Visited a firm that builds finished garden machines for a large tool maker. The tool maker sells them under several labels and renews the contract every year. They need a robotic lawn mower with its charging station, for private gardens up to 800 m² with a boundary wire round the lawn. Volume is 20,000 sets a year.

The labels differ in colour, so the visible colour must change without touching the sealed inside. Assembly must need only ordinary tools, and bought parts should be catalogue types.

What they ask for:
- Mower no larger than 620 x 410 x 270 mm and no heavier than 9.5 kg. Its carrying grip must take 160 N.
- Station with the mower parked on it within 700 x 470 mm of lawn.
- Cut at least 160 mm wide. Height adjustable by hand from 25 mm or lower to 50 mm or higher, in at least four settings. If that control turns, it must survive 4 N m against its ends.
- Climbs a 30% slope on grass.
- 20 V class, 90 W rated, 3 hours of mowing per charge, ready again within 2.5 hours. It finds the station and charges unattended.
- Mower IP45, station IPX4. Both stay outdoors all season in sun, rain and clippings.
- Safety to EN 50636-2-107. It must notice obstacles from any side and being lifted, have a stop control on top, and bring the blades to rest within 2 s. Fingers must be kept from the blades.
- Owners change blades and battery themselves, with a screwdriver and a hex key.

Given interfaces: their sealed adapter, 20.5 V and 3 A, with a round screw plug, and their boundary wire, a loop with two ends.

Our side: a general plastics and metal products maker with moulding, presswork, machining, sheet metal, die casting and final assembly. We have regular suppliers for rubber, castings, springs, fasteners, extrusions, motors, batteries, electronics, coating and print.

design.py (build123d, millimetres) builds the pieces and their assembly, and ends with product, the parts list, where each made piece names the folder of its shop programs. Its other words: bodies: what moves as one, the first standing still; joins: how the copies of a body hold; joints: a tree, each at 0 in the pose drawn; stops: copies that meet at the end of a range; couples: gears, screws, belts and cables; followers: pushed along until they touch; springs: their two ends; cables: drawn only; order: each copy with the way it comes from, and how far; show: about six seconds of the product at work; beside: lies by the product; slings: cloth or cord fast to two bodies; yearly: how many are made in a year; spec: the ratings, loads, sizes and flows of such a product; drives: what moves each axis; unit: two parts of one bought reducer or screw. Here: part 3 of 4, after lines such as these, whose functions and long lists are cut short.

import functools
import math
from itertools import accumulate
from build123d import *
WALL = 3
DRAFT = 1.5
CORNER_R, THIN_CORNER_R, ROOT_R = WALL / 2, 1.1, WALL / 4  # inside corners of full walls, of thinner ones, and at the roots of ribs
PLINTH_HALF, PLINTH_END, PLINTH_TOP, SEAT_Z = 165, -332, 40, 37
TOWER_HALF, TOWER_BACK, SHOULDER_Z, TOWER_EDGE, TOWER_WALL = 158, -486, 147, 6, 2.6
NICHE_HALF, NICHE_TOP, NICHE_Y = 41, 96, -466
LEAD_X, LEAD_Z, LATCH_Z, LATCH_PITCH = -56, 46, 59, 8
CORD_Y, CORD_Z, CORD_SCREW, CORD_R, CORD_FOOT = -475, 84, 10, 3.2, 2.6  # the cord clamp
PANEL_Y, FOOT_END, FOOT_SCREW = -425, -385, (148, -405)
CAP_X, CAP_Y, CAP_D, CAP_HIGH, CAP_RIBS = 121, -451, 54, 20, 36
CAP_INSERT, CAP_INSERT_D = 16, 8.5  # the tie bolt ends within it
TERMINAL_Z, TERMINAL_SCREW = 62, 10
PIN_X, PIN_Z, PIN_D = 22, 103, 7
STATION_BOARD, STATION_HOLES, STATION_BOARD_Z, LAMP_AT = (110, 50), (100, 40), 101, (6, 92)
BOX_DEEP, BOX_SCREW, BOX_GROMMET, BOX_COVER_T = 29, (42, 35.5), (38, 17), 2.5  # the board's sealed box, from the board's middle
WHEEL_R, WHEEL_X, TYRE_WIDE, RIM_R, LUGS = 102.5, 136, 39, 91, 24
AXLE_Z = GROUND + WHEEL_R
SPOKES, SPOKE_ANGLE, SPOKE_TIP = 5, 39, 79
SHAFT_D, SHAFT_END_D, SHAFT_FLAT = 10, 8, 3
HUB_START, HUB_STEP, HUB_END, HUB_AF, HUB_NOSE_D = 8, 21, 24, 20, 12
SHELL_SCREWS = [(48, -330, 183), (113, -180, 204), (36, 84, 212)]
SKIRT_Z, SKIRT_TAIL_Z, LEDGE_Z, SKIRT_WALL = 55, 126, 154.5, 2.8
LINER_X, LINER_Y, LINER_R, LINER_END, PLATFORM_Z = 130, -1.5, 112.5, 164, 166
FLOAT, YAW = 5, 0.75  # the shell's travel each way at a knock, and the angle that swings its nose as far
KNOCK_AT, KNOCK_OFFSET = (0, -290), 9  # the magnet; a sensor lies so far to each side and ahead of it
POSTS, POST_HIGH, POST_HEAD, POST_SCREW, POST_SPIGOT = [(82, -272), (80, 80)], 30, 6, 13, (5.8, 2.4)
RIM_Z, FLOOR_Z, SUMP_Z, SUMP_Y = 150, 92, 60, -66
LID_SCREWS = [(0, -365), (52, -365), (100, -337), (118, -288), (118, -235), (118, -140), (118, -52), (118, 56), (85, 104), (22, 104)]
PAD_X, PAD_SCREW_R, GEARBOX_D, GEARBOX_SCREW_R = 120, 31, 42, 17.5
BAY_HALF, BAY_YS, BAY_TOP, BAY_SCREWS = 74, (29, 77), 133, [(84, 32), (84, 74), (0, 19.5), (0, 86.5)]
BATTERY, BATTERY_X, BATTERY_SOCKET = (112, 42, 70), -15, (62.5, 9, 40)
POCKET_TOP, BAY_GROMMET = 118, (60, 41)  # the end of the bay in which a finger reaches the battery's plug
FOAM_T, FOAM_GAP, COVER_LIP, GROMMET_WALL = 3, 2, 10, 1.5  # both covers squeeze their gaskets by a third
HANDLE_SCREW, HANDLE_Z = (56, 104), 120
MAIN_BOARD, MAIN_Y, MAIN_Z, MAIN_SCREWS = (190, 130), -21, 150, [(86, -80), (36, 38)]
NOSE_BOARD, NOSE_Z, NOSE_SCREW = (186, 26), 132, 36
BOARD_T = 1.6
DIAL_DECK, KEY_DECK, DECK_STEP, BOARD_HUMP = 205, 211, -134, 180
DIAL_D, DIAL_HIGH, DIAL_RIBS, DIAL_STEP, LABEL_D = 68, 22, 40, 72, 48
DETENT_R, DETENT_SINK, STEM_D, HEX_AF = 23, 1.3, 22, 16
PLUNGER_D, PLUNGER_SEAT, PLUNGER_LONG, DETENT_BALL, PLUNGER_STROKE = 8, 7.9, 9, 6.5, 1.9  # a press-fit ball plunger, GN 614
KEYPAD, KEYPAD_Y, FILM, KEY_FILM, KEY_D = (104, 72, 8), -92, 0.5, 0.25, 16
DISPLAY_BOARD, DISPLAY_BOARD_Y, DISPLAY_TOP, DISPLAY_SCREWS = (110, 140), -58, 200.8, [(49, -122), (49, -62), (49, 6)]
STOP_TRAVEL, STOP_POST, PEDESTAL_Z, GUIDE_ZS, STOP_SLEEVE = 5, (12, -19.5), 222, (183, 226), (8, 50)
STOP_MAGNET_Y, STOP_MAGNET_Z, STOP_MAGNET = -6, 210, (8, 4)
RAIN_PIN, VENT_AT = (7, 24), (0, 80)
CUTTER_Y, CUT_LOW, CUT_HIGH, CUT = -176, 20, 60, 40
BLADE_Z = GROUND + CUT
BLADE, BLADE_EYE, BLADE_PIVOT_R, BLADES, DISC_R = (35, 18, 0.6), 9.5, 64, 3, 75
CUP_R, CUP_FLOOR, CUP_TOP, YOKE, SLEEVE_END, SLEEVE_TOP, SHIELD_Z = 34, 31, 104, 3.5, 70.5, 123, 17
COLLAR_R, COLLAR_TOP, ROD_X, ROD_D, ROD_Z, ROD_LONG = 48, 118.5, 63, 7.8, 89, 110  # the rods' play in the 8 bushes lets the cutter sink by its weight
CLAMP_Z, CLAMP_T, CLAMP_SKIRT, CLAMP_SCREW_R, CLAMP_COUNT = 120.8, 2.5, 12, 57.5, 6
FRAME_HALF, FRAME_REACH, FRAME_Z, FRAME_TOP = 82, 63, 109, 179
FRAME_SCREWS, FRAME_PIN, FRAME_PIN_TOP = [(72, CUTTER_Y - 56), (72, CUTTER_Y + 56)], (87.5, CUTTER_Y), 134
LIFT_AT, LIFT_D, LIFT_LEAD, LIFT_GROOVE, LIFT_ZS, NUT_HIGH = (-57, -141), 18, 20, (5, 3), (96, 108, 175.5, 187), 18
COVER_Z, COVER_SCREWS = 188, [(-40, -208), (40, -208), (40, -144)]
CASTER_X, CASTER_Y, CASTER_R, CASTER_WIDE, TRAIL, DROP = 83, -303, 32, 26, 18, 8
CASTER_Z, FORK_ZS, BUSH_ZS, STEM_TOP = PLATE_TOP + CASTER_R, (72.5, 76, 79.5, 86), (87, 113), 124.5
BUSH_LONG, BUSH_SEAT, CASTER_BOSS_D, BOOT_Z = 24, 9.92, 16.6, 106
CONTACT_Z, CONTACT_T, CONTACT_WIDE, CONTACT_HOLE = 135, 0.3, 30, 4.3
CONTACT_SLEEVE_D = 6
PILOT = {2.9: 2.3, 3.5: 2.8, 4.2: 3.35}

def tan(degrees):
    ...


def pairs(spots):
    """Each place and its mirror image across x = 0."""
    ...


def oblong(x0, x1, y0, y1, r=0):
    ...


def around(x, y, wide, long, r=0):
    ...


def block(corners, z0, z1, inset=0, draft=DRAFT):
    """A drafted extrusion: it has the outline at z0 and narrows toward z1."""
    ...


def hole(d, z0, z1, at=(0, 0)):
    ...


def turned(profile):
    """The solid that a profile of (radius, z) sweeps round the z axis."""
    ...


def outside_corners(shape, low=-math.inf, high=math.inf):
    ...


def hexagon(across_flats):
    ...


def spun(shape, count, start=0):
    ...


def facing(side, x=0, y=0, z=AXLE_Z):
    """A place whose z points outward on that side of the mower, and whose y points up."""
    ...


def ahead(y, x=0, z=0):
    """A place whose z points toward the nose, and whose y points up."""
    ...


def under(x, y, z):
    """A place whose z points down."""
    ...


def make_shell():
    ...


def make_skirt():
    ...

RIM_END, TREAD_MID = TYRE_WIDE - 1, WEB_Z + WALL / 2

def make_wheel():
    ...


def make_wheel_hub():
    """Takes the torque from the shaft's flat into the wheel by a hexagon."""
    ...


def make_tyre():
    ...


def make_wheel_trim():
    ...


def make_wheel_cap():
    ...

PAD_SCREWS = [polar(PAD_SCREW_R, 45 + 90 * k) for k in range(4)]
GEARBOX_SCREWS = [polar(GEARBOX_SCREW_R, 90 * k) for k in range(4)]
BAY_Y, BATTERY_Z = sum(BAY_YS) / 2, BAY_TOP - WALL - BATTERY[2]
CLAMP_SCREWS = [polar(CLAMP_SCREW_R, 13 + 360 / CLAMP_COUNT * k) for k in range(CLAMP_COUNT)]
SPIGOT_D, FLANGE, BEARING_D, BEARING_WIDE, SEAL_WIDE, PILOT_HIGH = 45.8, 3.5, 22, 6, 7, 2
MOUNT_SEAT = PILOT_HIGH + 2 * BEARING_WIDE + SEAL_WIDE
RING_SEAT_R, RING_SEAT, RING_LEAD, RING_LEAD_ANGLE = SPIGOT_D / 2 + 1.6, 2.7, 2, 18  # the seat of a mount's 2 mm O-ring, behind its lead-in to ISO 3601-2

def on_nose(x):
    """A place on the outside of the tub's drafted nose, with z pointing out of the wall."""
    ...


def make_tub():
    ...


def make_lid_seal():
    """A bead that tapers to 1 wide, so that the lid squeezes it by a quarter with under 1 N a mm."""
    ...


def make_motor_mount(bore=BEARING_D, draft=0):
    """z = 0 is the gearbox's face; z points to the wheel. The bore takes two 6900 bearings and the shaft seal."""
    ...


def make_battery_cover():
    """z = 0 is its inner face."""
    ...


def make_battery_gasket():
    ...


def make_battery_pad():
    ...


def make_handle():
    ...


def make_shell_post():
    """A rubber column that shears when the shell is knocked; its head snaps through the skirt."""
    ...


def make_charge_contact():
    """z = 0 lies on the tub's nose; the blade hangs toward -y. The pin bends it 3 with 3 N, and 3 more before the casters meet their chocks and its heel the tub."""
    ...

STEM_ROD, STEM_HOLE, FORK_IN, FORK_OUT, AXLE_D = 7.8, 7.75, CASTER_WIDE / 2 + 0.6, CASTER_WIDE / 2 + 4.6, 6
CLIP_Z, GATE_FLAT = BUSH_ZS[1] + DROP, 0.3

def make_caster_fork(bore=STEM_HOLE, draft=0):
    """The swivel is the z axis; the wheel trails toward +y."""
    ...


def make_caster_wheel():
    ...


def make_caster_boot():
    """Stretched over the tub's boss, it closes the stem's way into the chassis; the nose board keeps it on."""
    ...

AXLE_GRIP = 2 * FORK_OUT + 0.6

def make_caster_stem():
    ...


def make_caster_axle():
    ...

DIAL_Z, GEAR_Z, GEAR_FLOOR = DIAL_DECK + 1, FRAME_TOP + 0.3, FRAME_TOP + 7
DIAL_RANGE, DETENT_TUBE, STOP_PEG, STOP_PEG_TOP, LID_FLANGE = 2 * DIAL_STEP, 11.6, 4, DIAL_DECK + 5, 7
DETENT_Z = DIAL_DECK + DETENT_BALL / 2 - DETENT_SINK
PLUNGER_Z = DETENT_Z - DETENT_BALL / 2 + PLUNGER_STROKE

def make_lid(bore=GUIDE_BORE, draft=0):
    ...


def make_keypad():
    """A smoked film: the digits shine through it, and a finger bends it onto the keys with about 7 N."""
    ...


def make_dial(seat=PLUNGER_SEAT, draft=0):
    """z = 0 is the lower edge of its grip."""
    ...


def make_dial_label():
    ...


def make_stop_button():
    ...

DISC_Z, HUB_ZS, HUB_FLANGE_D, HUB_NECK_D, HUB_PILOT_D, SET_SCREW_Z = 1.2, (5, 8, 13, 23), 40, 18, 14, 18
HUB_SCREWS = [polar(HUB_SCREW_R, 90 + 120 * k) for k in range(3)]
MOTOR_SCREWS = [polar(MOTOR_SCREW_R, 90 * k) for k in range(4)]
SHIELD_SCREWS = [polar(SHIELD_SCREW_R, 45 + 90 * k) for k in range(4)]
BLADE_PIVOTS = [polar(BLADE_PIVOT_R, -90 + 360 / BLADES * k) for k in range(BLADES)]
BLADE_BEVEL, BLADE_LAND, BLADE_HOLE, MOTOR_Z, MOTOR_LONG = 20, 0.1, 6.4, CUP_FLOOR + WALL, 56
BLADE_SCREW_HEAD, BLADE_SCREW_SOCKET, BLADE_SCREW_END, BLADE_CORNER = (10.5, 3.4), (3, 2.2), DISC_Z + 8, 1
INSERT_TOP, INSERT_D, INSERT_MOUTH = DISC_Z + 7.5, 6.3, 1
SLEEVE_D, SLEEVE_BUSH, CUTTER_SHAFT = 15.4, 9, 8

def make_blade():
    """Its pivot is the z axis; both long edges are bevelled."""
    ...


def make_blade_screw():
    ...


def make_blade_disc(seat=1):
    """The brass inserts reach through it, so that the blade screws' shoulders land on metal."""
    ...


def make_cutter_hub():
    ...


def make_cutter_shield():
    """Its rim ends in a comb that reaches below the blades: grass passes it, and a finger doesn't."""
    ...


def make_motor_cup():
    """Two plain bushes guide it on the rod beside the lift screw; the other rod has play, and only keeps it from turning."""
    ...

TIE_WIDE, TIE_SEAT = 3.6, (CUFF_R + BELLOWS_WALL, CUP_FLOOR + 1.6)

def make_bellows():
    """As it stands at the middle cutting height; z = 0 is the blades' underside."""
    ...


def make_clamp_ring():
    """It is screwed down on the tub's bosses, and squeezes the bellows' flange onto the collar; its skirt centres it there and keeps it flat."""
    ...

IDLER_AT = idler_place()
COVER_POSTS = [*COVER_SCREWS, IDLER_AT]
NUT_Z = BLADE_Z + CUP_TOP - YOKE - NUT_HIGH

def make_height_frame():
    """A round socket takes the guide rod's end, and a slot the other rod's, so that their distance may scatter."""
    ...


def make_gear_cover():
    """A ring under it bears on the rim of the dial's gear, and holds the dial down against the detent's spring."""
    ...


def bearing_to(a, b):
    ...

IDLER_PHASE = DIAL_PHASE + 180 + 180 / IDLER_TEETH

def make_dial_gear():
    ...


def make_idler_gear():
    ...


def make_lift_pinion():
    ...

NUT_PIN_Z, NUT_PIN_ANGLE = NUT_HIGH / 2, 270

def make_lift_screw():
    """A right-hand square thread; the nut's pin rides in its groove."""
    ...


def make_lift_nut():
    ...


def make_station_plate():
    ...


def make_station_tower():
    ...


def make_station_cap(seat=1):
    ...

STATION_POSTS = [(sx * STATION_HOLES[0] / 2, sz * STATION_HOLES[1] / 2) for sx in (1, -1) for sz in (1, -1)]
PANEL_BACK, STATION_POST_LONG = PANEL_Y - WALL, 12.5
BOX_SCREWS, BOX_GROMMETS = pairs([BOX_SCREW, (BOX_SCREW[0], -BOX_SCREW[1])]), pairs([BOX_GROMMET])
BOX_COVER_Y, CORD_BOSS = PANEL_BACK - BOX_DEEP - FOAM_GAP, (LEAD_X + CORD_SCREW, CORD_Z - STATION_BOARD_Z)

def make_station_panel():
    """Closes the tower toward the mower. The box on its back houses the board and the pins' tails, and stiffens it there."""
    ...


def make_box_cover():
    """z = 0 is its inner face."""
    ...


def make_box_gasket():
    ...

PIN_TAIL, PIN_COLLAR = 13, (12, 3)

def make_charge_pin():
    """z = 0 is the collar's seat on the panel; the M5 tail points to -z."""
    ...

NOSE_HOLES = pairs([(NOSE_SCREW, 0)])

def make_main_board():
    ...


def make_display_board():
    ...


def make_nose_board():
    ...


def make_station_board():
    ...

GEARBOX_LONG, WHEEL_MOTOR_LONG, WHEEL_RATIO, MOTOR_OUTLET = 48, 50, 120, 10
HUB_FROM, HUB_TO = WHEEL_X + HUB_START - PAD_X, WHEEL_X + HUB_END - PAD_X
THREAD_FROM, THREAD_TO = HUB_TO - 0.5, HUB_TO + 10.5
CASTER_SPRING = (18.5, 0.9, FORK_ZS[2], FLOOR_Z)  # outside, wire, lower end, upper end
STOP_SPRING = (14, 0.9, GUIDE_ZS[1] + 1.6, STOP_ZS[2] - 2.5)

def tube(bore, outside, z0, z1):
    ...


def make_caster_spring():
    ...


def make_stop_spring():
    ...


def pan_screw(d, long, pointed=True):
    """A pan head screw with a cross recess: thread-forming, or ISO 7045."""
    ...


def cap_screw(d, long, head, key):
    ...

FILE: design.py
def hex_nut(d, across_flats, high, collar=0):
    with BuildPart() as nut:
        add(block(hexagon(across_flats), 0, high, draft=0))
        if collar:
            add(hole(across_flats - 0.8, high, high + collar))
        add(hole(d, 0, high + collar), mode=Mode.SUBTRACT)
    return nut.part


def e_clip(groove, outside, thick):
    with BuildPart() as clip:
        with BuildSketch():
            Circle(outside / 2)
            Circle(groove / 2, mode=Mode.SUBTRACT)
            with Locations((outside / 2, 0)):
                Rectangle(outside, 0.84 * groove, mode=Mode.SUBTRACT)
        extrude(amount=thick)
    return clip.part


def dowel(d, long):
    with BuildPart() as pin:
        add(hole(d, 0, long))
        chamfer(pin.edges().filter_by(GeomType.CIRCLE), d / 10)
    return pin.part


def disc(d, z0, z1):
    with BuildPart() as part:
        add(hole(d, z0, z1))
    return part.part


def make_blade_insert():
    """Its mouth is relieved for the run-out of the blade screw's thread."""
    with BuildPart() as insert:
        add(hole(INSERT_D, DISC_Z, INSERT_TOP))
        add([hole(4, DISC_Z, INSERT_TOP), hole(4.3, DISC_Z, DISC_Z + INSERT_MOUTH)], mode=Mode.SUBTRACT)
    return insert.part


def make_tie_bolt():
    with BuildPart() as bolt:
        add([hole(6, -130, 0), block(hexagon(10), 0, 4, draft=0)])
    return bolt.part


def make_detent_plunger():
    """z = 0 is the face of its collar; the mouth is rolled in over the ball."""
    r, ball = PLUNGER_D / 2, DETENT_BALL / 2
    with BuildPart() as body:
        add(turned([(ball - 0.25, 0), (r + 0.25, 0), (r + 0.25, 1), (r, 1), (r, PLUNGER_LONG - 0.6), (r - 0.4, PLUNGER_LONG), (0, PLUNGER_LONG),
                    (0, PLUNGER_LONG - 0.6), (ball + 0.05, PLUNGER_LONG - 0.6), (ball + 0.05, 0.9)]))
    return body.part


def make_detent_ball():
    with BuildPart() as ball:
        Sphere(DETENT_BALL / 2)
    return ball.part


def o_ring(inside, cord):
    with BuildPart() as rubber:
        Torus((inside + cord) / 2, cord / 2)
    return rubber.part


def make_shaft_seal():
    """The air side lies on z = 0; its rubber case is 0.2 larger than the bore."""
    with BuildPart() as seal:
        add(turned([(5, 0), (11.1, 0), (11.1, SEAL_WIDE), (9.6, SEAL_WIDE), (9.6, 1.6), (6.6, 1.6), (6.8, 5.6), (5.6, 6), (5, 4.6), (5.6, 1.4)]))
    return seal.part


def flanged_bush(long):
    with BuildPart() as bush:
        add(turned([(4.3, 1), (4.02, 0.7), (4.02, -long), (4.6, -long), (5, 0.8 - long), (5, 0), (7.5, 0), (7.5, 1)]))
    return bush.part


def make_grommet():
    """The wall lies between z = 0 and its groove's width."""
    low, high = -1.5, GROMMET_WALL + 1.5
    with BuildPart() as grommet:
        add(turned([(2, low), (4, low), (4.5, low + 0.5), (4.5, 0), (3, 0), (3, GROMMET_WALL), (4.5, GROMMET_WALL), (4.5, high - 0.5), (4, high), (2, high)]))
    return grommet.part


def make_wheel_gearbox():
    """The ring case of three planetary stages; z = 0 is its face."""
    r = GEARBOX_D / 2
    with BuildPart() as case:
        add(turned([(5.05, 0), (8.5, 0), (8.5, PILOT_HIGH), (BEARING_D / 2 - 0.02, PILOT_HIGH), (BEARING_D / 2 - 0.02, 0), (r, 0), (r, -GEARBOX_LONG),
                    (r - 4, -GEARBOX_LONG), (r - 4, -12), (5.05, -12)]))
        add([hole(4, -9, 0, at) for at in GEARBOX_SCREWS], mode=Mode.SUBTRACT)
    return case.part


def make_wheel_shaft():
    """The planet carriers with the output shaft, its shoulder, its flat and its M6 end."""
    r, neck = SHAFT_D / 2, SHAFT_END_D / 2
    with BuildPart() as shaft:
        add(turned([(0, -34), (4.5, -34), (4.5, 3 - GEARBOX_LONG), (16.5, 3 - GEARBOX_LONG), (16.5, -12.1), (r, -12.1), (r, HUB_FROM), (neck, HUB_FROM),
                    (neck, THREAD_FROM - 0.5), (neck - 0.5, THREAD_FROM), (3, THREAD_FROM), (3, THREAD_TO - 0.5), (2.5, THREAD_TO), (0, THREAD_TO)]))
        add(block(oblong(SHAFT_FLAT, r + 1, -r, r), HUB_FROM, THREAD_FROM, draft=0), mode=Mode.SUBTRACT)
    return shaft.part


def make_wheel_stator():
    r, front, back = GEARBOX_D / 2, -GEARBOX_LONG, -GEARBOX_LONG - WHEEL_MOTOR_LONG
    with BuildPart() as stator:
        add(turned([(2.55, front), (r, front), (r, back + 2), (r - 2, back), (0, back), (0, back + 3), (2.55, back + 3), (2.55, back + 9), (10.5, back + 9),
                    (10.5, front - 6), (2.55, front - 6)]))
        add(hole(7, back, back - 3, (0, MOTOR_OUTLET)))  # the lead leaves by the end cap, and goes through the tub's bore ahead of the motor
    return stator.part


def make_wheel_rotor():
    """The magnet rotor with the first sun wheel."""
    front, back = -GEARBOX_LONG, -GEARBOX_LONG - WHEEL_MOTOR_LONG
    with BuildPart() as rotor:
        add(turned([(0, back + 4), (2.5, back + 4), (2.5, back + 9.1), (10, back + 9.1), (10, front - 6.1), (2.5, front - 6.1), (2.5, front + 2), (4, front + 2),
                    (4, front + 12), (0, front + 12)]))
    return rotor.part


def make_cutter_stator():
    low, top = MOTOR_Z, MOTOR_Z + MOTOR_LONG
    with BuildPart() as stator:
        add(turned([(5.05, low - PILOT_HIGH), (BEARING_D / 2 - 0.02, low - PILOT_HIGH), (BEARING_D / 2 - 0.02, low), (28, low), (28, top - 2), (26, top), (0, top),
                    (0, top - 2), (4.05, top - 2), (4.05, top - 10), (14.5, top - 10), (14.5, low + 10), (5.05, low + 10)]))
        add(block(around(0, 6, 12, 16, 2), top, top + 9, draft=0))  # lead outlet
        add([hole(4, low, low + 9, at) for at in MOTOR_SCREWS], mode=Mode.SUBTRACT)
    return stator.part


def make_cutter_rotor():
    low, top, end = MOTOR_Z, MOTOR_Z + MOTOR_LONG, HUB_ZS[0] + 0.5
    with BuildPart() as rotor:
        add(turned([(2, end), (3.6, end), (3.99, end + 0.4), (3.99, HUB_ZS[3]), (5, HUB_ZS[3]), (5, low + 10.1), (14, low + 10.1), (14, top - 10.1), (4, top - 10.1),
                    (4, top - 3), (0, top - 3), (0, end + 10), (2, end + 10)]))
        add(block(oblong(3.5, 5, -4, 4), end, HUB_ZS[3] - 1, draft=0), mode=Mode.SUBTRACT)  # flat for the set screw
    return rotor.part


def make_battery():
    """Ten 18650 cells with their protection board in a case; the socket on its end faces the hatch."""
    wide, long, high = BATTERY
    with BuildPart() as pack:
        with BuildSketch():
            RectangleRounded(wide, long, 8)
        extrude(amount=high)
        fillet(outside_corners(pack.part, high), CORNER_R)
        x, y, z = BATTERY_SOCKET
        add(block(around(x - 1, y, 14, 17, 2), z, z + 16, draft=0))
    return pack.part


def cable_tie(r, z):
    with BuildPart() as tie:
        add([tube(2 * r, 2 * r + 2.4, z, z + TIE_WIDE), block(oblong(-3, 3, r + 0.4, r + 4), z, z + TIE_WIDE, draft=0)])
    return tie.part


def make_light_pipe():
    with BuildPart() as pipe:
        add([hole(3, 0, WALL + STATION_POST_LONG - 1.8), hole(3.8, -1, 0)])
    return pipe.part


def make_cord_clamp():
    """A P-clip, 0.5 tight on the cord, which runs along y through the origin."""
    with BuildPart() as clip:
        add([ahead(5) * hole(2 * CORD_R, 0, 10), block(oblong(0, CORD_SCREW + 5, -5, 5), -CORD_R, CORD_FOOT - CORD_R, draft=0)])
        add([ahead(5) * hole(4, 0, 10), hole(4.4, -CORD_R, 0, (CORD_SCREW, 0))], mode=Mode.SUBTRACT)
    return clip.part


def ring_terminal(bore):
    with BuildPart() as terminal:
        add([hole(bore + 4, 0, 0.8), block(oblong(-2, 2, 0, 9), 0, 0.8, draft=0), ahead(16, z=2) * hole(4, 0, 8)])
        add(hole(bore + 0.3, 0, 0.8), mode=Mode.SUBTRACT)
    return terminal.part


def make_wire_terminal():
    """A two-pole spring terminal; z = 0 lies on the niche's floor and y points up."""
    with BuildPart() as body:
        add(block(around(0, 0, 32, 14, 1.5), 0, 13, draft=3))
        add(hole(6.6, -6, 0))  # solder lugs
        add([*[hole(PILOT[2.9], 0, 8, at) for at in pairs([(TERMINAL_SCREW, 0)])], *[hole(3, 9, 13, at) for at in pairs([(6, 1)])]], mode=Mode.SUBTRACT)
    return body.part


def make_terminal_lever():
    with BuildPart() as lever:
        add([block(oblong(-4.5, 4.5, -11.5, -7, 0.8), 0, 11, draft=0), block(oblong(-4.5, 4.5, -14, -9, 0.8), 8.5, 13, draft=0)])
    return lever.part


def make_supply_plug():
    """The round screw plug of the station's lead."""
    with BuildPart() as plug:
        add(turned([(0, 0), (3.5, 0), (6.5, 14), (6.5, 30), (8.4, 30), (8.4, 46), (5, 46), (5, 54), (0, 54)]))
        add(spun(block(around(8.4, 0, 1.2, 1.6), 31, 45, draft=0), 12))
    return plug.part


# ---------------------------------------------------------------- assembly

SIDES = (1, -1)
CUTTER = Pos(0, CUTTER_Y, BLADE_Z)
HUBS = [facing(side, WHEEL_X) * Rot(0, 0, SPOKE_ANGLE) for side in SIDES]
MOTORS = [facing(side, PAD_X) for side in SIDES]
CASTERS = [Pos(x, y) for x, y in pairs([(CASTER_X, CASTER_Y)])]
CONTACTS = [on_nose(side * PIN_X) for side in SIDES]
PINS = [ahead(PANEL_Y, side * PIN_X, PIN_Z) for side in SIDES]
TERMINAL = ahead(NICHE_Y, 0, TERMINAL_Z)
STATION_BOARD_AT = ahead(PANEL_BACK - STATION_POST_LONG, 0, STATION_BOARD_Z)
BOX_COVER_AT, CORD_CLAMP_AT = ahead(BOX_COVER_Y, 0, STATION_BOARD_Z), ahead(CORD_Y, LEAD_X, CORD_Z)
PLUG_AT = (-286, -424, 9)
FLIP = Rot(180, 0, 0)

if __name__ == "__main__":
    wheel, tyre, trim, wheel_cap, mount = make_wheel(), make_tyre(), make_wheel_trim(), make_wheel_cap(), make_motor_mount()
    gearbox, shaft, stator, rotor, seal = make_wheel_gearbox(), make_wheel_shaft(), make_wheel_stator(), make_wheel_rotor(), make_shaft_seal()
    mount_ring, contact_ring, electrode_ring, screw_ring = o_ring(SPIGOT_D - 0.4, 2), o_ring(CONTACT_SLEEVE_D, 1.5), o_ring(3, 1), o_ring(4, 1)
    stop_sleeve, stop_ring, stop_screw = tube(4.3, STOP_SLEEVE[0], 0, STOP_SLEEVE[1]), o_ring(STOP_SLEEVE[0], 1.5), pan_screw(4.2, 60)
    wheel_hub, boot, spring_seat, tag_m3 = make_wheel_hub(), make_caster_boot(), tube(8.4, 16, 0, 1.6), ring_terminal(3)
    fork, caster_wheel, stem, axle, bush = make_caster_fork(), make_caster_wheel(), make_caster_stem(), make_caster_axle(), flanged_bush(BUSH_LONG)
    station_cap, charge_pin, contact, post = make_station_cap(), make_charge_pin(), make_charge_contact(), make_shell_post()
    blade, blade_screw, stop_spring, tie_bolt, lever = make_blade(), make_blade_screw(), make_stop_spring(), make_tie_bolt(), make_terminal_lever()
    screw_29, screw_35, screw_42 = pan_screw(2.9, 9.5), pan_screw(3.5, 13), pan_screw(4.2, 16)
    short_screw, hub_screw, contact_screw, electrode = pan_screw(3.5, 9.5), pan_screw(4, 8, False), pan_screw(4, 10, False), pan_screw(3, 8, False)
    motor_screw, rod = cap_screw(4, 10, 7, 3), dowel(ROD_D, ROD_LONG)
    nut_m3, nut_m4, nut_m5, wheel_nut = hex_nut(3, 5.5, 2.4), hex_nut(4, 7, 3.2), hex_nut(5, 8, 2.5), hex_nut(6, 10, 5.2, 1.8)
    wheel_washer, washer_m4, cap_insert, blade_insert = tube(6.4, 18, 0, 1.6), tube(4.3, 9, 0, 0.8), tube(6, CAP_INSERT_D, 0, CAP_INSERT), make_blade_insert()
    large_washer, washer_m5, lock_m4, lock_m5 = tube(4.3, 12, 0, 1), tube(5.3, 10, 0, 1), tube(4.1, 7.6, 0, 0.9), tube(5.1, 9.2, 0, 1.2)
    contact_sleeve, pin_ring, grommet = tube(4.2, CONTACT_SLEEVE_D, -WALL, 0), o_ring(5, 1), make_grommet()
    guide_bush, caster_spring = flanged_bush(SLEEVE_BUSH), make_caster_spring()
    inner_ring, outer_ring = tube(SHAFT_D, 13.8, 0, BEARING_WIDE), tube(14.4, BEARING_D, 0, BEARING_WIDE)
    stem_clip, axle_clip, lift_magnet, tag_m4, tag_m5 = e_clip(7, 14, 0.9), e_clip(5, 11, 0.7), disc(8, 0, 3), ring_terminal(4), ring_terminal(5)
    bearings = [m * Pos(0, 0, PILOT_HIGH + k * BEARING_WIDE) for m in MOTORS for k in (0, 1)]
    blades = [CUTTER * Pos(*at) * Rot(0, 0, bearing_to((0, 0), at)) for at in BLADE_PIVOTS]
    axles = [c * facing(1, -FORK_OUT - 0.1, TRAIL, CASTER_Z) for c in CASTERS]
    caps = [Pos(x, y, SHOULDER_Z + 1) for x, y in pairs([(CAP_X, CAP_Y)])]
    lid_top, cover_z = RIM_Z + WALL, SUMP_Z - FOAM_GAP

    feet = [Pos(x + dx, y, lid_top + POST_SPIGOT[1]) for x, y in pairs(POSTS) for dx in (-POST_SCREW, POST_SCREW)]

    assembly = Compound(children=[
        make_station_plate(),  # Station plate-1
        make_station_tower(),  # Station tower-1
        make_station_panel(),  # Station panel-1
        *[at * station_cap for at in caps],  # Station cap
        *[at * cap_insert for at in caps],  # Cap insert
        *[under(x, y, SEAT_Z - 4) * tie_bolt for x, y in pairs([(CAP_X, CAP_Y)])],  # Tie bolt
        *[Pos(x, y, PLINTH_TOP) * screw_35 for x, y in pairs([FOOT_SCREW])],  # Foot screw
        *[at * FLIP * charge_pin for at in PINS],  # Charge pin
        *[at * Pos(0, 0, 0.38) * pin_ring for at in PINS],  # Pin O-ring
        *[at * Pos(0, 0, WALL) * washer_m5 for at in PINS],  # Pin washer
        *[at * Pos(0, 0, WALL + 1) * nut_m5 for at in PINS],  # Pin nut
        *[at * Pos(0, 0, WALL + 3.5) * Rot(0, 0, 180) * tag_m5 for at in PINS],  # Pin tag
        *[at * Pos(0, 0, WALL + 4.3) * lock_m5 for at in PINS],  # Pin spring washer
        *[at * Pos(0, 0, WALL + 5.5) * nut_m5 for at in PINS],  # Tag nut
        ahead(PANEL_Y, *LAMP_AT) * make_light_pipe(),  # Light pipe-1
        STATION_BOARD_AT * make_station_board(),  # Station board-1
        *[STATION_BOARD_AT * Pos(x, y, BOARD_T) * screw_29 for x, y in STATION_POSTS],  # Station board screw
        BOX_COVER_AT * make_box_cover(),  # Box cover-1
        BOX_COVER_AT * FLIP * make_box_gasket(),  # Box gasket-1
        *[BOX_COVER_AT * Pos(*at) * grommet for at in BOX_GROMMETS],  # Box grommet
        *[BOX_COVER_AT * Pos(x, y, BOX_COVER_T) * screw_42 for x, y in BOX_SCREWS],  # Box screw
        TERMINAL * make_wire_terminal(),  # Wire terminal-1
        TERMINAL * Pos(6, 0) * lever,  # Red lever-1
        TERMINAL * Pos(-6, 0) * lever,  # Black lever-1
        *[TERMINAL * under(x, y, -TOWER_WALL) * screw_29 for x, y in pairs([(TERMINAL_SCREW, 0)])],  # Terminal screw
        CORD_CLAMP_AT * make_cord_clamp(),  # Cord clamp-1
        CORD_CLAMP_AT * Pos(CORD_SCREW, 0, CORD_FOOT - CORD_R) * short_screw,  # Cord clamp screw-1
        facing(-1, -PLUG_AT[0], *PLUG_AT[1:]) * make_supply_plug(),  # Supply plug-1

        make_tub(),  # Tub-1
        make_lid_seal(),  # Lid seal-1
        make_lid(),  # Lid-1
        *[Pos(x, y, lid_top) * screw_42 for x, y in pairs(LID_SCREWS)],  # Lid screw
        Pos(*VENT_AT, lid_top) * disc(14, 0, 0.4),  # Breather-1
        make_handle(),  # Handle-1
        *[under(x, y, HANDLE_Z - WALL) * screw_42 for x, y in pairs([HANDLE_SCREW])],  # Handle screw
        Pos(*BAY_GROMMET, POCKET_TOP) * grommet,  # Bay grommet-1
        Pos(BATTERY_X, BAY_Y, BATTERY_Z) * make_battery(),  # Battery-1
        Pos(0, 0, cover_z) * make_battery_cover(),  # Battery cover-1
        Pos(0, BAY_Y, cover_z) * make_battery_gasket(),  # Battery gasket-1
        Pos(BATTERY_X, BAY_Y, cover_z) * make_battery_pad(),  # Battery pad-1
        *[under(x, y, cover_z - WALL) * screw_42 for x, y in pairs(BAY_SCREWS)],  # Battery screw
        Pos(0, MAIN_Y, MAIN_Z) * make_main_board(),  # Main board-1
        *[Pos(x, y, MAIN_Z + BOARD_T) * short_screw for x, y in pairs(MAIN_SCREWS)],  # Main board screw
        Pos(0, CASTER_Y, NOSE_Z) * make_nose_board(),  # Nose board-1
        *[Pos(x, CASTER_Y, NOSE_Z + BOARD_T) * short_screw for x, y in NOSE_HOLES],  # Nose board screw
        *[at * contact_sleeve for at in CONTACTS],  # Contact sleeve
        *[at * Pos(0, 0, -0.58) * contact_ring for at in CONTACTS],  # Contact O-ring
        *[at * contact for at in CONTACTS],  # Charge contact
        *[at * Pos(0, 0, CONTACT_T) * contact_screw for at in CONTACTS],  # Contact screw
        *[at * under(0, 0, -WALL) * tag_m4 for at in CONTACTS],  # Contact tag
        *[at * under(0, 0, -WALL - 0.8) * lock_m4 for at in CONTACTS],  # Contact spring washer
        *[at * under(0, 0, -WALL - 1.7) * nut_m4 for at in CONTACTS],  # Contact nut

        *[at * mount for at in MOTORS],  # Motor mount
        *[at * Pos(0, 0, -RING_LEAD - RING_SEAT / 2) * mount_ring for at in MOTORS],  # Mount O-ring
        *[at * Pos(x, y, FLANGE) * screw_42 for at in MOTORS for x, y in PAD_SCREWS],  # Mount screw
        *[at * Pos(x, y, 0.4) * screw_ring for at in MOTORS for x, y in GEARBOX_SCREWS],  # Gearbox O-ring
        *[at * gearbox for at in MOTORS],  # Wheel gearbox
        *[at * stator for at in MOTORS],  # Wheel stator
        *[at * rotor for at in MOTORS],  # Wheel rotor
        *[at * Rot(0, 0, SPOKE_ANGLE) * shaft for at in MOTORS],  # Wheel shaft
        *[at * Pos(x, y, FLANGE) * motor_screw for at in MOTORS for x, y in GEARBOX_SCREWS],  # Gearbox screw
        *[at * inner_ring for at in bearings],  # Bearing inner ring
        *[at * outer_ring for at in bearings],  # Bearing outer ring
        *[at * under(0, 0, MOUNT_SEAT) * seal for at in MOTORS],  # Wheel seal
        *[at * wheel_hub for at in HUBS],  # Wheel hub
        *[at * wheel for at in HUBS],  # Wheel
        *[at * tyre for at in HUBS],  # Tyre
        *[at * Pos(0, 0, HUB_END) * wheel_washer for at in HUBS],  # Wheel washer
        *[at * Pos(0, 0, HUB_END + 1.6) * wheel_nut for at in HUBS],  # Wheel nut
        *[at * trim for at in HUBS],  # Wheel trim
        *[at * wheel_cap for at in HUBS],  # Wheel cap

        *[at * under(0, 0, BUSH_ZS[0]) * bush for at in CASTERS],  # Caster bush
        *[at * boot for at in CASTERS],  # Caster boot
        *[at * fork for at in CASTERS],  # Caster fork
        *[at * stem for at in CASTERS],  # Caster stem
        *[at * Pos(0, 0, CASTER_SPRING[2]) * caster_spring for at in CASTERS],  # Caster spring
        *[at * Pos(0, 0, CLIP_Z + 0.02) * stem_clip for at in CASTERS],  # Stem clip
        *[at * Pos(0, 0, STEM_TOP) * lift_magnet for at in CASTERS],  # Lift magnet
        *[at * facing(1, 0, TRAIL, CASTER_Z) * caster_wheel for at in CASTERS],  # Caster wheel
        *[at * axle for at in axles],  # Caster axle
        *[at * Pos(0, 0, AXLE_GRIP + 0.02) * axle_clip for at in axles],  # Axle clip

        CUTTER * make_motor_cup(),  # Motor cup-1
        *[CUTTER * at * guide_bush for at in (Pos(-ROD_X, 0, SLEEVE_TOP), under(-ROD_X, 0, SLEEVE_END))],  # Guide bush
        *[CUTTER * Pos(x, y, MOTOR_Z - 0.4) * screw_ring for x, y in MOTOR_SCREWS],  # Motor O-ring
        CUTTER * make_cutter_stator(),  # Cutter stator-1
        CUTTER * make_cutter_rotor(),  # Cutter rotor-1
        *[CUTTER * under(x, y, CUP_FLOOR) * motor_screw for x, y in MOTOR_SCREWS],  # Cutter motor screw
        CUTTER * Pos(0, 0, MOTOR_Z - PILOT_HIGH - SEAL_WIDE) * seal,  # Cutter seal-1
        CUTTER * make_bellows(),  # Bellows-1
        CUTTER * cable_tie(*TIE_SEAT),  # Cup tie-1
        Pos(0, CUTTER_Y, CLAMP_Z) * make_clamp_ring(),  # Clamp ring-1
        *[Pos(x, CUTTER_Y + y, CLAMP_Z + CLAMP_T) * short_screw for x, y in CLAMP_SCREWS],  # Clamp screw
        CUTTER * make_cutter_shield(),  # Cutter shield-1
        *[CUTTER * under(x, y, SHIELD_Z) * screw_35 for x, y in SHIELD_SCREWS],  # Shield screw
        CUTTER * make_cutter_hub(),  # Cutter hub-1
        CUTTER * facing(1, 8.5, z=SET_SCREW_Z) * disc(4, -5, 0),  # Hub set screw-1
        CUTTER * under(0, 0, HUB_ZS[0]) * large_washer,  # Shaft washer-1
        CUTTER * under(0, 0, HUB_ZS[0] - 1) * hub_screw,  # Shaft screw-1
        CUTTER * make_blade_disc(),  # Blade disc-1
        *[CUTTER * under(x, y, HUB_ZS[0]) * hub_screw for x, y in HUB_SCREWS],  # Disc screw
        *[at * blade_insert for at in blades],  # Blade insert
        *[at * blade for at in blades],  # Blade
        *[at * blade_screw for at in blades],  # Blade screw

        *[Pos(x, y, ROD_Z) * rod for x, y in pairs([(ROD_X, CUTTER_Y)])],  # Guide rod
        Pos(*LIFT_AT) * make_lift_screw(),  # Lift screw-1
        Pos(*LIFT_AT, NUT_Z) * make_lift_nut(),  # Lift nut-1
        ahead(LIFT_AT[1] - LIFT_D / 2 + LIFT_GROOVE[1] - 0.5, LIFT_AT[0], NUT_Z + NUT_PIN_Z) * dowel(4, 10),  # Nut pin-1
        make_height_frame(),  # Height frame-1
        *[Pos(x, y, FRAME_Z + WALL) * screw_42 for x, y in pairs(FRAME_SCREWS)],  # Frame screw
        Pos(0, CUTTER_Y, GEAR_Z) * make_dial_gear(),  # Dial gear-1
        Pos(*IDLER_AT, GEAR_Z) * Rot(0, 0, IDLER_PHASE) * make_idler_gear(),  # Idler gear-1
        Pos(*LIFT_AT, GEAR_Z) * make_lift_pinion(),  # Lift pinion-1
        make_gear_cover(),  # Gear cover-1
        *[Pos(x, y, COVER_Z + 2.5) * screw_35 for x, y in COVER_POSTS],  # Gear cover screw
        Pos(0, CUTTER_Y, DIAL_Z) * make_dial(),  # Dial-1
        Pos(0, CUTTER_Y, GEAR_FLOOR + 2.5) * screw_42,  # Dial screw-1
        Pos(0, CUTTER_Y, DIAL_Z + DIAL_HIGH - FILM) * make_dial_label(),  # Dial label-1
        Pos(0, CUTTER_Y, DIAL_DECK + 3.6) * o_ring(STEM_D - 0.4, 2),  # Dial O-ring-1
        Pos(0, CUTTER_Y - DETENT_R, DETENT_Z) * make_detent_ball(),  # Detent ball-1
        Pos(0, CUTTER_Y - DETENT_R, PLUNGER_Z) * make_detent_plunger(),  # Detent plunger-1

        Pos(0, KEYPAD_Y, KEY_DECK - FILM) * make_keypad(),  # Keypad-1
        Pos(0, DISPLAY_BOARD_Y, DISPLAY_TOP - BOARD_T) * make_display_board(),  # Display board-1
        *[under(x, y, DISPLAY_TOP - BOARD_T) * screw_29 for x, y in pairs(DISPLAY_SCREWS)],  # Display screw
        *[Pos(x, y, KEY_DECK - 0.4) * electrode_ring for x, y in pairs([RAIN_PIN])],  # Electrode O-ring
        *[Pos(x, y, KEY_DECK) * electrode for x, y in pairs([RAIN_PIN])],  # Rain electrode
        *[under(x, y, KEY_DECK - WALL) * Rot(0, 0, -90 * side) * tag_m3 for side, (x, y) in zip(SIDES, pairs([RAIN_PIN]))],  # Electrode tag
        *[under(x, y, KEY_DECK - WALL - 0.8) * nut_m3 for x, y in pairs([RAIN_PIN])],  # Electrode nut
        make_stop_button(),  # Stop button-1
        *[Pos(x, y, GUIDE_ZS[1] - 1) * stop_ring for x, y in pairs([STOP_POST])],  # Stop O-ring
        *[Pos(x, y, GUIDE_ZS[1]) * spring_seat for x, y in pairs([STOP_POST])],  # Spring seat
        *[Pos(x, y, STOP_SPRING[2]) * stop_spring for x, y in pairs([STOP_POST])],  # Stop spring
        *[Pos(x, y, GUIDE_ZS[0]) * stop_sleeve for x, y in pairs([STOP_POST])],  # Stop sleeve
        *[under(x, y, GUIDE_ZS[0]) * large_washer for x, y in pairs([STOP_POST])],  # Stop washer
        *[under(x, y, GUIDE_ZS[0] - 1) * stop_screw for x, y in pairs([STOP_POST])],  # Stop screw
        Pos(0, STOP_MAGNET_Y, STOP_MAGNET_Z) * disc(STOP_MAGNET[0], 0, STOP_MAGNET[1]),  # Stop magnet-1

        *[Pos(x, y, lid_top) * post for x, y in pairs(POSTS)],  # Shell post
        *[at * washer_m4 for at in feet],  # Post washer
        *[at * Pos(0, 0, 0.8) * screw_35 for at in feet],  # Post screw
        make_skirt(),  # Skirt-1
        under(*KNOCK_AT, PLATFORM_Z - SKIRT_WALL) * tube(4, 12, 0, 5),  # Knock magnet-1
        under(*KNOCK_AT, PLATFORM_Z - SKIRT_WALL - 5) * screw_35,  # Magnet screw-1
        make_shell(),  # Shell-1
        *[under(x, y, z - 2.5) * screw_35 for x, y, z in pairs(SHELL_SCREWS)],  # Shell screw
    ])


# ---------------------------------------------------------------- product

GREEN, GREY, BLACK, RED = "#a4e619 plastic", "#3c3e3d plastic", "#1b1918 plastic", "#e2362b plastic"
UP, DOWN, BACK, FORE = [0, 0, 1], [0, 0, -1], [0, 1, 0], [0, -1, 0]
WHEEL_DRIVE = "brushless planetary gearbox motor 42 mm 18 V 15 W 120:1 with Hall sensors"
CUTTER_DRIVE = "brushless motor 56 mm 18 V 60 W 2800 rpm with Hall sensors"
SPRING_TERMINAL = "two-pole spring terminal 3 A"
PLUNGER = "ball plunger 8 x 9 with collar, press fit, stainless, 8 to 14 N"
HANDS = [(1, 1, "left"), (2, -1, "right")]  # number of the copy, side, name
UNDOCK, PIVOT = 480, 70
LIFT_PER_DEGREE = LIFT_LEAD / 360
BACKED, STEERED = math.degrees(UNDOCK / WHEEL_R), PIVOT * (WHEEL_X + TREAD_MID) / WHEEL_R


def made(name, material, finish, **more):
    return {name: {"folder": name.lower().replace(" ", "_"), "material": material, "finish": finish, **more}}


def bought(item, *names, **more):
    return {name: {"bought": item, **more} for name in names}


def thread(d, pitch, start, end, male=False):
    return {"male": male, "d": d, "pitch": pitch, "from": list(start), "to": list(end)}


def copies(name, count, first=1):
    return [f"{name}-{k}" for k in range(first, first + count)]


def nth(k, *names):
    return [f"{name}-{k}" for name in names]


def put(what, way, travel, **more):
    return {"put": what if isinstance(what, list) else [what], "from": way, "travel": travel, **more}


def hinge(name, on, at, axis, **more):
    return {"name": name, "type": "hinge", "on": on, "moves": name, "at": list(at), "axis": axis, **more}


def slide(name, on, at, axis, travel, **more):
    return {"name": name, "type": "slide", "on": on, "moves": name, "at": list(at), "axis": axis, "range": travel, **more}


def cable(d, *points, finish="black rubber"):
    """Each point is a body, a place and the way that the cable runs there."""
    return {"d": d, "finish": finish, "through": [[body, [round(v, 1) for v in at], list(way)] for body, at, way in points]}


PIECES = {
    **made("Station plate", "PP-GF30", BLACK), **made("Station tower", "PP", BLACK), **made("Station panel", "PP", BLACK), **made("Station cap", "PP", BLACK),
    **made("Charge pin", "brass C260", "nickel", threads=[thread(5, 0.8, (0, 0, -PIN_TAIL), (0, 0, -0.8), True)]),
    **made("Station board", "FR4", "green plastic"), **made("Box cover", "ABS", BLACK), **made("Box gasket", "foam", "black rubber"),
    **made("Tub", "PP-GF30", BLACK), **made("Lid", "ABS", BLACK), **made("Lid seal", "silicone", "grey rubber"), **made("Handle", "PP-GF30", BLACK),
    **made("Battery cover", "ABS", BLACK), **made("Battery gasket", "foam", "black rubber"), **made("Battery pad", "foam", "black rubber"),
    **made("Main board", "FR4", "green plastic"), **made("Nose board", "FR4", "green plastic"), **made("Display board", "FR4", "green plastic"),
    **made("Charge contact", "phosphor bronze", "nickel", flexible=True),
    **made("Motor mount", "PA6-GF30", BLACK), **made("Wheel", "PP", BLACK), **made("Tyre", "TPE", "black rubber"),
    **made("Wheel hub", "sintered stainless steel", "stainless steel"), **made("Wheel trim", "ASA", GREEN), **made("Wheel cap", "ASA", BLACK),
    **made("Caster fork", "PA6-GF30", BLACK), **made("Caster wheel", "PP", BLACK), **made("Caster boot", "rubber EPDM", "black rubber"),
    **made("Caster stem", "stainless steel 304", "stainless steel"), **made("Caster axle", "cold-heading steel C10C", "zinc steel"),
    **made("Motor cup", "PP-GF30", BLACK), **made("Bellows", "rubber EPDM", "black rubber"), **made("Clamp ring", "PP-GF30", BLACK),
    **made("Cutter shield", "PP-GF30", BLACK),
    **made("Cutter hub", "aluminium 6061-T6", "aluminium",
           threads=[*[thread(4, 0.7, (x, y, HUB_ZS[1]), (x, y, HUB_ZS[2])) for x, y in HUB_SCREWS],
                    thread(4, 0.7, (HUB_NECK_D / 2, 0, SET_SCREW_Z), (4, 0, SET_SCREW_Z))]),
    **made("Blade disc", "PA6-GF30", BLACK), **made("Blade", "stainless steel 420", "stainless steel"),
    **made("Blade screw", "stainless steel 304", "stainless steel", threads=[thread(4, 0.7, (0, 0, BLADE_SCREW_END), (0, 0, DISC_Z + 0.7), True)]),
    **made("Lift screw", "acetal (POM)", "white plastic"), **made("Lift nut", "PA6", "white plastic"), **made("Height frame", "PP-GF30", BLACK),
    **made("Dial gear", "acetal (POM)", "white plastic"), **made("Idler gear", "PA6", "white plastic"), **made("Lift pinion", "acetal (POM)", "white plastic"),
    **made("Gear cover", "PP-GF30", BLACK), **made("Dial", "ASA", GREEN), **made("Dial label", "PET", GREEN),
    **made("Caster spring", "stainless steel 304", "stainless steel"), **made("Stop spring", "stainless steel 304", "stainless steel"),
    **made("Keypad", "PET", BLACK, flexible=True), **made("Stop button", "ASA", RED),
    **made("Shell post", "rubber EPDM", "black rubber"), **made("Skirt", "PP", GREY), **made("Shell", "ASA", GREEN),

    **bought("TAPPING 2.9x9.5", "Station board screw", "Terminal screw", "Display screw"),
    **bought("TAPPING 3.5x9.5", "Main board screw", "Nose board screw", "Clamp screw", "Cord clamp screw"),
    **bought("TAPPING 3.5x13", "Foot screw", "Shield screw", "Gear cover screw", "Shell screw", "Magnet screw", "Post screw"),
    **bought("TAPPING 4.2x60", "Stop screw"), **bought("round spacer 8 x 4.3 x 50, nickel-plated", "Stop sleeve", finish="nickel", material="brass", grams=15),
    **bought("round spacer 6 x 4.2 x 3, nickel-plated", "Contact sleeve", finish="nickel", material="brass", grams=0.4),
    **bought("TAPPING 4.2x16", "Lid screw", "Handle screw", "Battery screw", "Mount screw", "Frame screw", "Dial screw", "Box screw"),
    **bought("ISO7045 M3x8", "Rain electrode", material="stainless steel 304"), **bought("ISO7045 M4x8", "Shaft screw", "Disc screw"),
    **bought("sealing pan head screw M4 x 10, stainless, O-ring under its head", "Contact screw", finish="stainless steel", material="stainless steel 304", grams=1.8,
             threads=[thread(4, 0.7, (0, 0, -10), (0, 0, 0), True)]),
    **bought("ISO4762 M4x10", "Gearbox screw", "Cutter motor screw"),
    **bought("ISO4017 M6x130", "Tie bolt"), **bought("ISO4026 M4x5", "Hub set screw"),
    **bought("ISO4032 M3", "Electrode nut"), **bought("ISO4032 M4", "Contact nut"), **bought("ISO4035 M5", "Pin nut", "Tag nut"), **bought("ISO7040 M6", "Wheel nut"),
    **bought("spring lock washer M4, DIN 127 B, 4.1 x 7.6 x 0.9", "Contact spring washer", finish="zinc steel", material="spring steel", grams=0.2),
    **bought("spring lock washer M5, DIN 127 B, 5.1 x 9.2 x 1.2", "Pin spring washer", finish="zinc steel", material="spring steel", grams=0.4),
    **bought("ISO7089 M4", "Post washer"), **bought("ISO7089 M5", "Pin washer"), **bought("ISO7089 M8", "Spring seat"),
    **bought("large washer ISO 7093 M6", "Wheel washer", finish="zinc steel", material="steel", grams=2.8),
    **bought("large washer ISO 7093 M4", "Shaft washer", "Stop washer", material="steel", grams=0.8),
    **bought("moulded-in insert M4 x 7.5, brass, knurled 6.3", "Blade insert", finish="brass", material="brass", grams=1.2,
             threads=[thread(4, 0.7, (0, 0, DISC_Z + INSERT_MOUTH), (0, 0, INSERT_TOP))]),
    **bought("moulded-in insert M6 x 16, brass, knurled 8.5", "Cap insert", finish="brass", material="brass", grams=4,
             threads=[thread(6, 1, (0, 0, 0), (0, 0, CAP_INSERT))]),
    **bought("DIN6799 7", "Stem clip"), **bought("DIN6799 5", "Axle clip"),
    **bought(f"ground steel rod {ROD_D} h6 x {ROD_LONG}, ends chamfered", "Guide rod", finish="steel", material="steel", grams=41),
    **bought(PLUNGER, "Detent plunger", finish="stainless steel", material="stainless steel 304", grams=1.5),
    **bought(PLUNGER, "Detent ball", finish="stainless steel", material="hardened steel", grams=1.1),
    **bought("grooved pin ISO 8740 4 x 10, knurled grip", "Nut pin", finish="steel", material="steel", grams=1),
    **bought("BEARING 6900", "Bearing inner ring", "Bearing outer ring"),
    **bought("MAGNET 8x3", "Lift magnet"), **bought("MAGNET 8x4", "Stop magnet"),
    **bought("ring magnet NdFeB 12 x 4 x 5", "Knock magnet", finish="nickel", material="steel", grams=3.8),
    **bought("ORING 45.4x2", "Mount O-ring"), **bought("ORING 21.6x2", "Dial O-ring"),
    **bought("ORING 6x1.5", "Contact O-ring"), **bought("ORING 5x1", "Pin O-ring"), **bought("ORING 3x1", "Electrode O-ring"),
    **bought("ORING 4x1", "Gearbox O-ring", "Motor O-ring"), **bought("ORING 8x1.5", "Stop O-ring"),
    **bought("self-adhesive membrane vent 14 mm IP67", "Breather", finish="white plastic", material="PET", grams=0.1),
    **bought("light pipe 3 mm with barbed shank", "Light pipe", finish="clear", material="PC", grams=0.1),
    **bought("nylon P-clip 4 mm, 10 wide, M4, black", "Cord clamp", finish=BLACK, material="PA6", grams=0.6, flexible=True),
    **bought("rubber grommet for a 6 mm hole, 6 x 4, 1.5 mm panel", "Box grommet", "Bay grommet", finish="black rubber", material="rubber", grams=0.2, flexible=True),
    **bought("flanged plain bush 8 x 10 x 10, flange 15, plastic", "Guide bush", finish="dark grey plastic", material="filled pa6 with solid lubricant", grams=0.6),
    **bought("shaft seal 10x22x7 AS NBR", "Wheel seal", "Cutter seal", finish="black rubber", material="rubber NBR", grams=4.6),
    **bought("flanged plain bush 8x10x25", "Caster bush", finish="#d8cfa8 plastic", material="acetal (POM)", grams=1.2),
    **bought("ring terminal M3", "Electrode tag", finish="tin", material="copper", grams=0.6),
    **bought("ring terminal M4", "Contact tag", finish="tin", material="copper", grams=0.8),
    **bought("ring terminal M5", "Pin tag", finish="tin", material="copper", grams=0.9),
    **bought("cable tie 3.6 x 300, nylon, 180 N", "Cup tie", finish=BLACK, material="PA6", grams=1.2, flexible=True),
    **bought(SPRING_TERMINAL, "Wire terminal", finish=BLACK, material="ABS", grams=7),
    **bought(SPRING_TERMINAL, "Red lever", finish=RED, material="ABS", grams=0.5),
    **bought(SPRING_TERMINAL, "Black lever", finish=BLACK, material="ABS", grams=0.5),
    **bought("two-pole screw plug IP67 24 V 5 A", "Supply plug", finish=BLACK, material="PVC", grams=14),
    **bought("lithium-ion battery 18 V 5 Ah 5S2P with protection board and thermistor", "Battery", finish="#2f5fb0 plastic", material="ABS", grams=620),
    **bought(WHEEL_DRIVE, "Wheel gearbox", finish="steel", material="steel", grams=170, threads=[thread(4, 0.7, (x, y, 0), (x, y, -9)) for x, y in GEARBOX_SCREWS]),
    **bought(WHEEL_DRIVE, "Wheel shaft", finish="steel", material="steel", grams=130, threads=[thread(6, 1, (0, 0, THREAD_TO), (0, 0, THREAD_FROM), True)]),
    **bought(WHEEL_DRIVE, "Wheel stator", finish="black paint", material="steel", grams=190),
    **bought(WHEEL_DRIVE, "Wheel rotor", finish="steel", material="steel", grams=60),
    **bought(CUTTER_DRIVE, "Cutter stator", finish="aluminium", material="aluminium", grams=370,
             threads=[thread(4, 0.7, (x, y, MOTOR_Z), (x, y, MOTOR_Z + 9)) for x, y in MOTOR_SCREWS]),
    **bought(CUTTER_DRIVE, "Cutter rotor", finish="steel", material="steel", grams=150, threads=[thread(4, 0.7, (0, 0, HUB_ZS[0] + 0.5), (0, 0, HUB_ZS[0] + 10.5))]),
}

BODIES = {
    "station": ["Station plate-1"],
    "chassis": [*nth(1, "Tub", "Lid seal", "Lid", "Handle", "Battery", "Battery cover", "Battery gasket", "Battery pad", "Main board", "Nose board", "Height frame",
                    "Gear cover", "Dial O-ring", "Keypad", "Display board", "Clamp ring", "Breather", "Bay grommet"),
               *copies("Lid screw", len(pairs(LID_SCREWS))), *copies("Battery screw", len(pairs(BAY_SCREWS))), *copies("Clamp screw", CLAMP_COUNT),
               *copies("Display screw", 6), *copies("Mount screw", 8), *copies("Gearbox screw", 8),
               *copies("Gearbox O-ring", 8), *copies("Post screw", 8), *copies("Post washer", 8),
               *[copy for name in ("Main board screw", "Bearing outer ring", "Frame screw", "Gear cover screw", "Shell post") for copy in copies(name, 4)],
               *[copy for name in ("Handle screw", "Nose board screw", "Charge contact", "Contact screw", "Contact tag", "Contact nut", "Motor mount",
                                   "Mount O-ring", "Wheel gearbox", "Wheel stator", "Wheel seal", "Caster bush", "Caster boot", "Guide rod", "Rain electrode",
                                   "Electrode nut", "Stop spring", "Contact O-ring", "Electrode O-ring", "Electrode tag", "Stop O-ring", "Spring seat",
                                   "Contact sleeve", "Contact spring washer")
                 for copy in copies(name, 2)]],
    **{f"{hand} wheel": [*nth(k, "Wheel", "Tyre", "Wheel hub", "Wheel shaft", "Wheel washer", "Wheel nut", "Wheel trim", "Wheel cap"),
                         *copies("Bearing inner ring", 2, 2 * k - 1)]
       for k, side, hand in HANDS},
    **{f"{hand} rotor": nth(k, "Wheel rotor") for k, side, hand in HANDS},
    **{f"{hand} caster": nth(k, "Caster fork", "Caster stem", "Stem clip", "Lift magnet", "Caster axle", "Axle clip", "Caster spring") for k, side, hand in HANDS},
    **{f"{hand} caster wheel": nth(k, "Caster wheel") for k, side, hand in HANDS},
    "cutter lift": [*nth(1, "Motor cup", "Cutter stator", "Cutter seal", "Cutter shield", "Cup tie", "Bellows"), *copies("Cutter motor screw", 4),
                    *copies("Motor O-ring", 4), *copies("Shield screw", 4), *copies("Guide bush", 2)],
    "cutter": [*nth(1, "Blade disc", "Cutter rotor", "Cutter hub", "Hub set screw", "Shaft washer", "Shaft screw"),
               *[copy for name in ("Disc screw", "Blade insert", "Blade screw") for copy in copies(name, BLADES)]],
    **{f"blade {k}": nth(k, "Blade") for k in range(1, BLADES + 1)},
    "dial": nth(1, "Dial", "Dial gear", "Dial screw", "Dial label", "Detent plunger"),
    "detent": nth(1, "Detent ball"), "idler": nth(1, "Idler gear"), "lift screw": nth(1, "Lift screw", "Lift pinion"), "lift nut": nth(1, "Lift nut", "Nut pin"),
    "stop": [*nth(1, "Stop button", "Stop magnet"), *copies("Stop sleeve", 2), *copies("Stop washer", 2), *copies("Stop screw", 2)],
    "knock": [*nth(1, "Skirt", "Shell", "Knock magnet", "Magnet screw"), *copies("Shell screw", 2 * len(SHELL_SCREWS))],
}

# The screws of the blades, the disc, the hub and the motors have a locking patch on their threads, which no join names
JOINS = [
    *[[f"Cap insert-{k}", f"Station cap-{k}", "overmould"] for k in (1, 2)], ["Station panel-1", "Station tower-1", "snap"],
    ["Light pipe-1", "Station panel-1", "press"],
    ["Battery gasket-1", "Battery cover-1", "glue"], ["Battery pad-1", "Battery cover-1", "glue"], ["Keypad-1", "Lid-1", "glue"], ["Dial label-1", "Dial-1", "glue"],
    ["Breather-1", "Lid-1", "glue"], ["Box gasket-1", "Box cover-1", "glue"], ["Detent plunger-1", "Dial-1", "press"],
    *[[grommet, "Box cover-1", "snap"] for grommet in copies("Box grommet", 2)], ["Bay grommet-1", "Tub-1", "snap"],
    *[[bush, "Motor cup-1", "press"] for bush in copies("Guide bush", 2)],
    *[join for k in (1, 2) for join in (
        [*nth(k, "Tyre", "Wheel"), "overmould"], [*nth(k, "Wheel trim", "Wheel"), "snap"], [*nth(k, "Wheel cap", "Wheel trim"), "glue"],
        [*nth(k, "Wheel seal", "Motor mount"), "press"], [f"Caster bush-{k}", "Tub-1", "press"], [f"Caster boot-{k}", "Tub-1", "press"],
        [f"Guide rod-{k}", "Tub-1", "press"], [*nth(k, "Caster stem", "Caster fork"), "press"], [*nth(k, "Lift magnet", "Caster stem"), "glue"])],
    *[[f"Blade insert-{k}", "Blade disc-1", "overmould"] for k in range(1, BLADES + 1)],
    ["Cutter seal-1", "Motor cup-1", "press"], ["Bellows-1", "Motor cup-1", "press"], ["Cup tie-1", "Bellows-1", "tie"], ["Nut pin-1", "Lift nut-1", "press"],
    ["Stop magnet-1", "Stop button-1", "glue"],
    *[[post, "Skirt-1", "snap"] for post in copies("Shell post", 4)],  # each post's foot stays with the chassis and its head moves with the skirt
]

JOINTS = [
    {"name": "undock", "type": "turn-slide", "on": "station", "moves": "chassis", "at": [0, 0, AXLE_Z], "axis": BACK, "about": UP,
     "range": {"slide": [0, UNDOCK], "turn": [-PIVOT, PIVOT]}, "after": {"undock.slide": UNDOCK}, "loose": True},
    *[joint for k, side, hand in HANDS for joint in (
        hinge(f"{hand} wheel", "chassis", (side * WHEEL_X, 0, AXLE_Z), [1, 0, 0]),
        hinge(f"{hand} rotor", "chassis", (side * (PAD_X - GEARBOX_LONG), 0, AXLE_Z), [1, 0, 0]),
        {"name": f"{hand} caster", "type": "turn-slide", "on": "chassis", "moves": f"{hand} caster", "at": [side * CASTER_X, CASTER_Y, BUSH_ZS[0]], "axis": UP,
         "range": {"slide": [-DROP, 0], "turn": [-180, 180]}, "lifted": True, "after": {"undock.slide": UNDOCK}},  # it swivels without end
        hinge(f"{hand} caster wheel", f"{hand} caster", (side * CASTER_X, CASTER_Y + TRAIL, CASTER_Z), [1, 0, 0]))],
    hinge("dial", "chassis", (0, CUTTER_Y, DIAL_Z), UP, range=[-DIAL_RANGE, DIAL_RANGE], holds_by=["Detent ball-1", "Lid-1"]),
    slide("detent", "dial", (0, CUTTER_Y - DETENT_R, DETENT_Z), UP, [0, DETENT_SINK]),
    hinge("idler", "chassis", (*IDLER_AT, GEAR_Z), UP),
    hinge("lift screw", "chassis", (*LIFT_AT, GEAR_Z), UP),
    slide("lift nut", "chassis", (*LIFT_AT, NUT_Z), UP, [CUT_LOW - CUT, CUT_HIGH - CUT]),
    slide("cutter lift", "chassis", (0, CUTTER_Y, BLADE_Z), UP, [CUT_LOW - CUT, CUT_HIGH - CUT]),
    hinge("cutter", "cutter lift", (0, CUTTER_Y, BLADE_Z), UP),
    *[hinge(f"blade {k}", "cutter", (x, CUTTER_Y + y, BLADE_Z), UP) for k, (x, y) in enumerate(BLADE_PIVOTS, 1)],
    slide("stop", "chassis", (0, STOP_POST[1], PEDESTAL_Z), DOWN, [0, STOP_TRAVEL]),
    # the posts bend every way
    {"name": "knock", "type": "turn-slide", "on": "chassis", "moves": "knock", "at": [0, 0, PLATFORM_Z], "axis": BACK, "about": UP,
     "range": {"slide": [-FLOAT, FLOAT], "turn": [-YAW, YAW]}},
]


def group(name, *steps):
    return {"group": name, "steps": [step if isinstance(step, dict) else {"put": [step]} for step in steps]}


def wheel_motor_steps(k, side):
    out, inward = [side, 0, 0], [-side, 0, 0]
    return [group(f"wheel motor {k}", f"Motor mount-{k}", put(f"Wheel seal-{k}", inward, 35),
                  *[put(nth(n, "Bearing inner ring", "Bearing outer ring"), inward, 30) for n in (2 * k, 2 * k - 1)], put(f"Mount O-ring-{k}", inward, 12),
                  put(copies("Gearbox O-ring", 4, 4 * k - 3), inward, 12),
                  put(nth(k, "Wheel gearbox", "Wheel stator", "Wheel rotor", "Wheel shaft"), inward, 65), put(copies("Gearbox screw", 4, 4 * k - 3), out, 30)),
            put(f"@wheel motor {k}", out, 110), put(copies("Mount screw", 4, 4 * k - 3), out, 30)]


def caster_steps(k):
    return [group(f"caster {k}", f"Caster fork-{k}", put(f"Caster stem-{k}", DOWN, 100), put(f"Caster wheel-{k}", DOWN, 60),
                  put(f"Caster axle-{k}", [-1, 0, 0], 45), put(f"Axle clip-{k}", FORE, 15), put(f"Caster spring-{k}", UP, 50)),
            put(f"@caster {k}", DOWN, 70), put(f"Stem clip-{k}", [-1, 0, 0], 16), put(f"Lift magnet-{k}", UP, 30), put(f"Caster boot-{k}", UP, 50)]


def wheel_steps(k, side):
    out = [side, 0, 0]
    return [put(f"Wheel hub-{k}", out, 35), group(f"wheel {k}", f"Wheel-{k}", put(f"Tyre-{k}", out, 45)), put(f"@wheel {k}", out, 60),
            put(f"Wheel washer-{k}", out, 30), put(f"Wheel nut-{k}", out, 30),
            group(f"trim {k}", f"Wheel trim-{k}", put(f"Wheel cap-{k}", out, 20)), put(f"@trim {k}", out, 30)]


CONTACT_OUT, CONTACT_IN = [0, -1, -tan(DRAFT)], [0, 1, tan(DRAFT)]
MOWER_STEPS = [
    "Tub-1", put("Bay grommet-1", UP, 40), put(copies("Caster bush", 2), DOWN, 55), put(copies("Guide rod", 2), UP, 70),
    *[step for k, side, hand in HANDS for step in wheel_motor_steps(k, side) + caster_steps(k)],
    *[put(copies(name, 2), CONTACT_OUT, 25) for name in ("Contact sleeve", "Contact O-ring", "Charge contact", "Contact screw")],
    *[put(copies(name, 2), CONTACT_IN, 15) for name in ("Contact tag", "Contact spring washer", "Contact nut")],
    put("Nose board-1", UP, 30), put(copies("Nose board screw", 2), UP, 30),
    group("lift", "Lift screw-1", put("Lift nut-1", UP, 65), put("Nut pin-1", FORE, 15)), put("@lift", UP, 60),
    group("cutter motor", "Motor cup-1", put("Guide bush-1", UP, 15), put("Guide bush-2", DOWN, 65), put("Cutter seal-1", UP, 105), put(copies("Motor O-ring", 4), UP, 100),
          put(nth(1, "Cutter stator", "Cutter rotor"), UP, 125), put(copies("Cutter motor screw", 4), DOWN, 30)),
    put("Bellows-1", UP, 125), put("Clamp ring-1", UP, 95), put(copies("Clamp screw", CLAMP_COUNT), UP, 90), put("@cutter motor", UP, 145),
    {"put": ["Cup tie-1"], "in_place": "tied"}, put("Height frame-1", UP, 100), put(copies("Frame screw", 4), UP, 110),
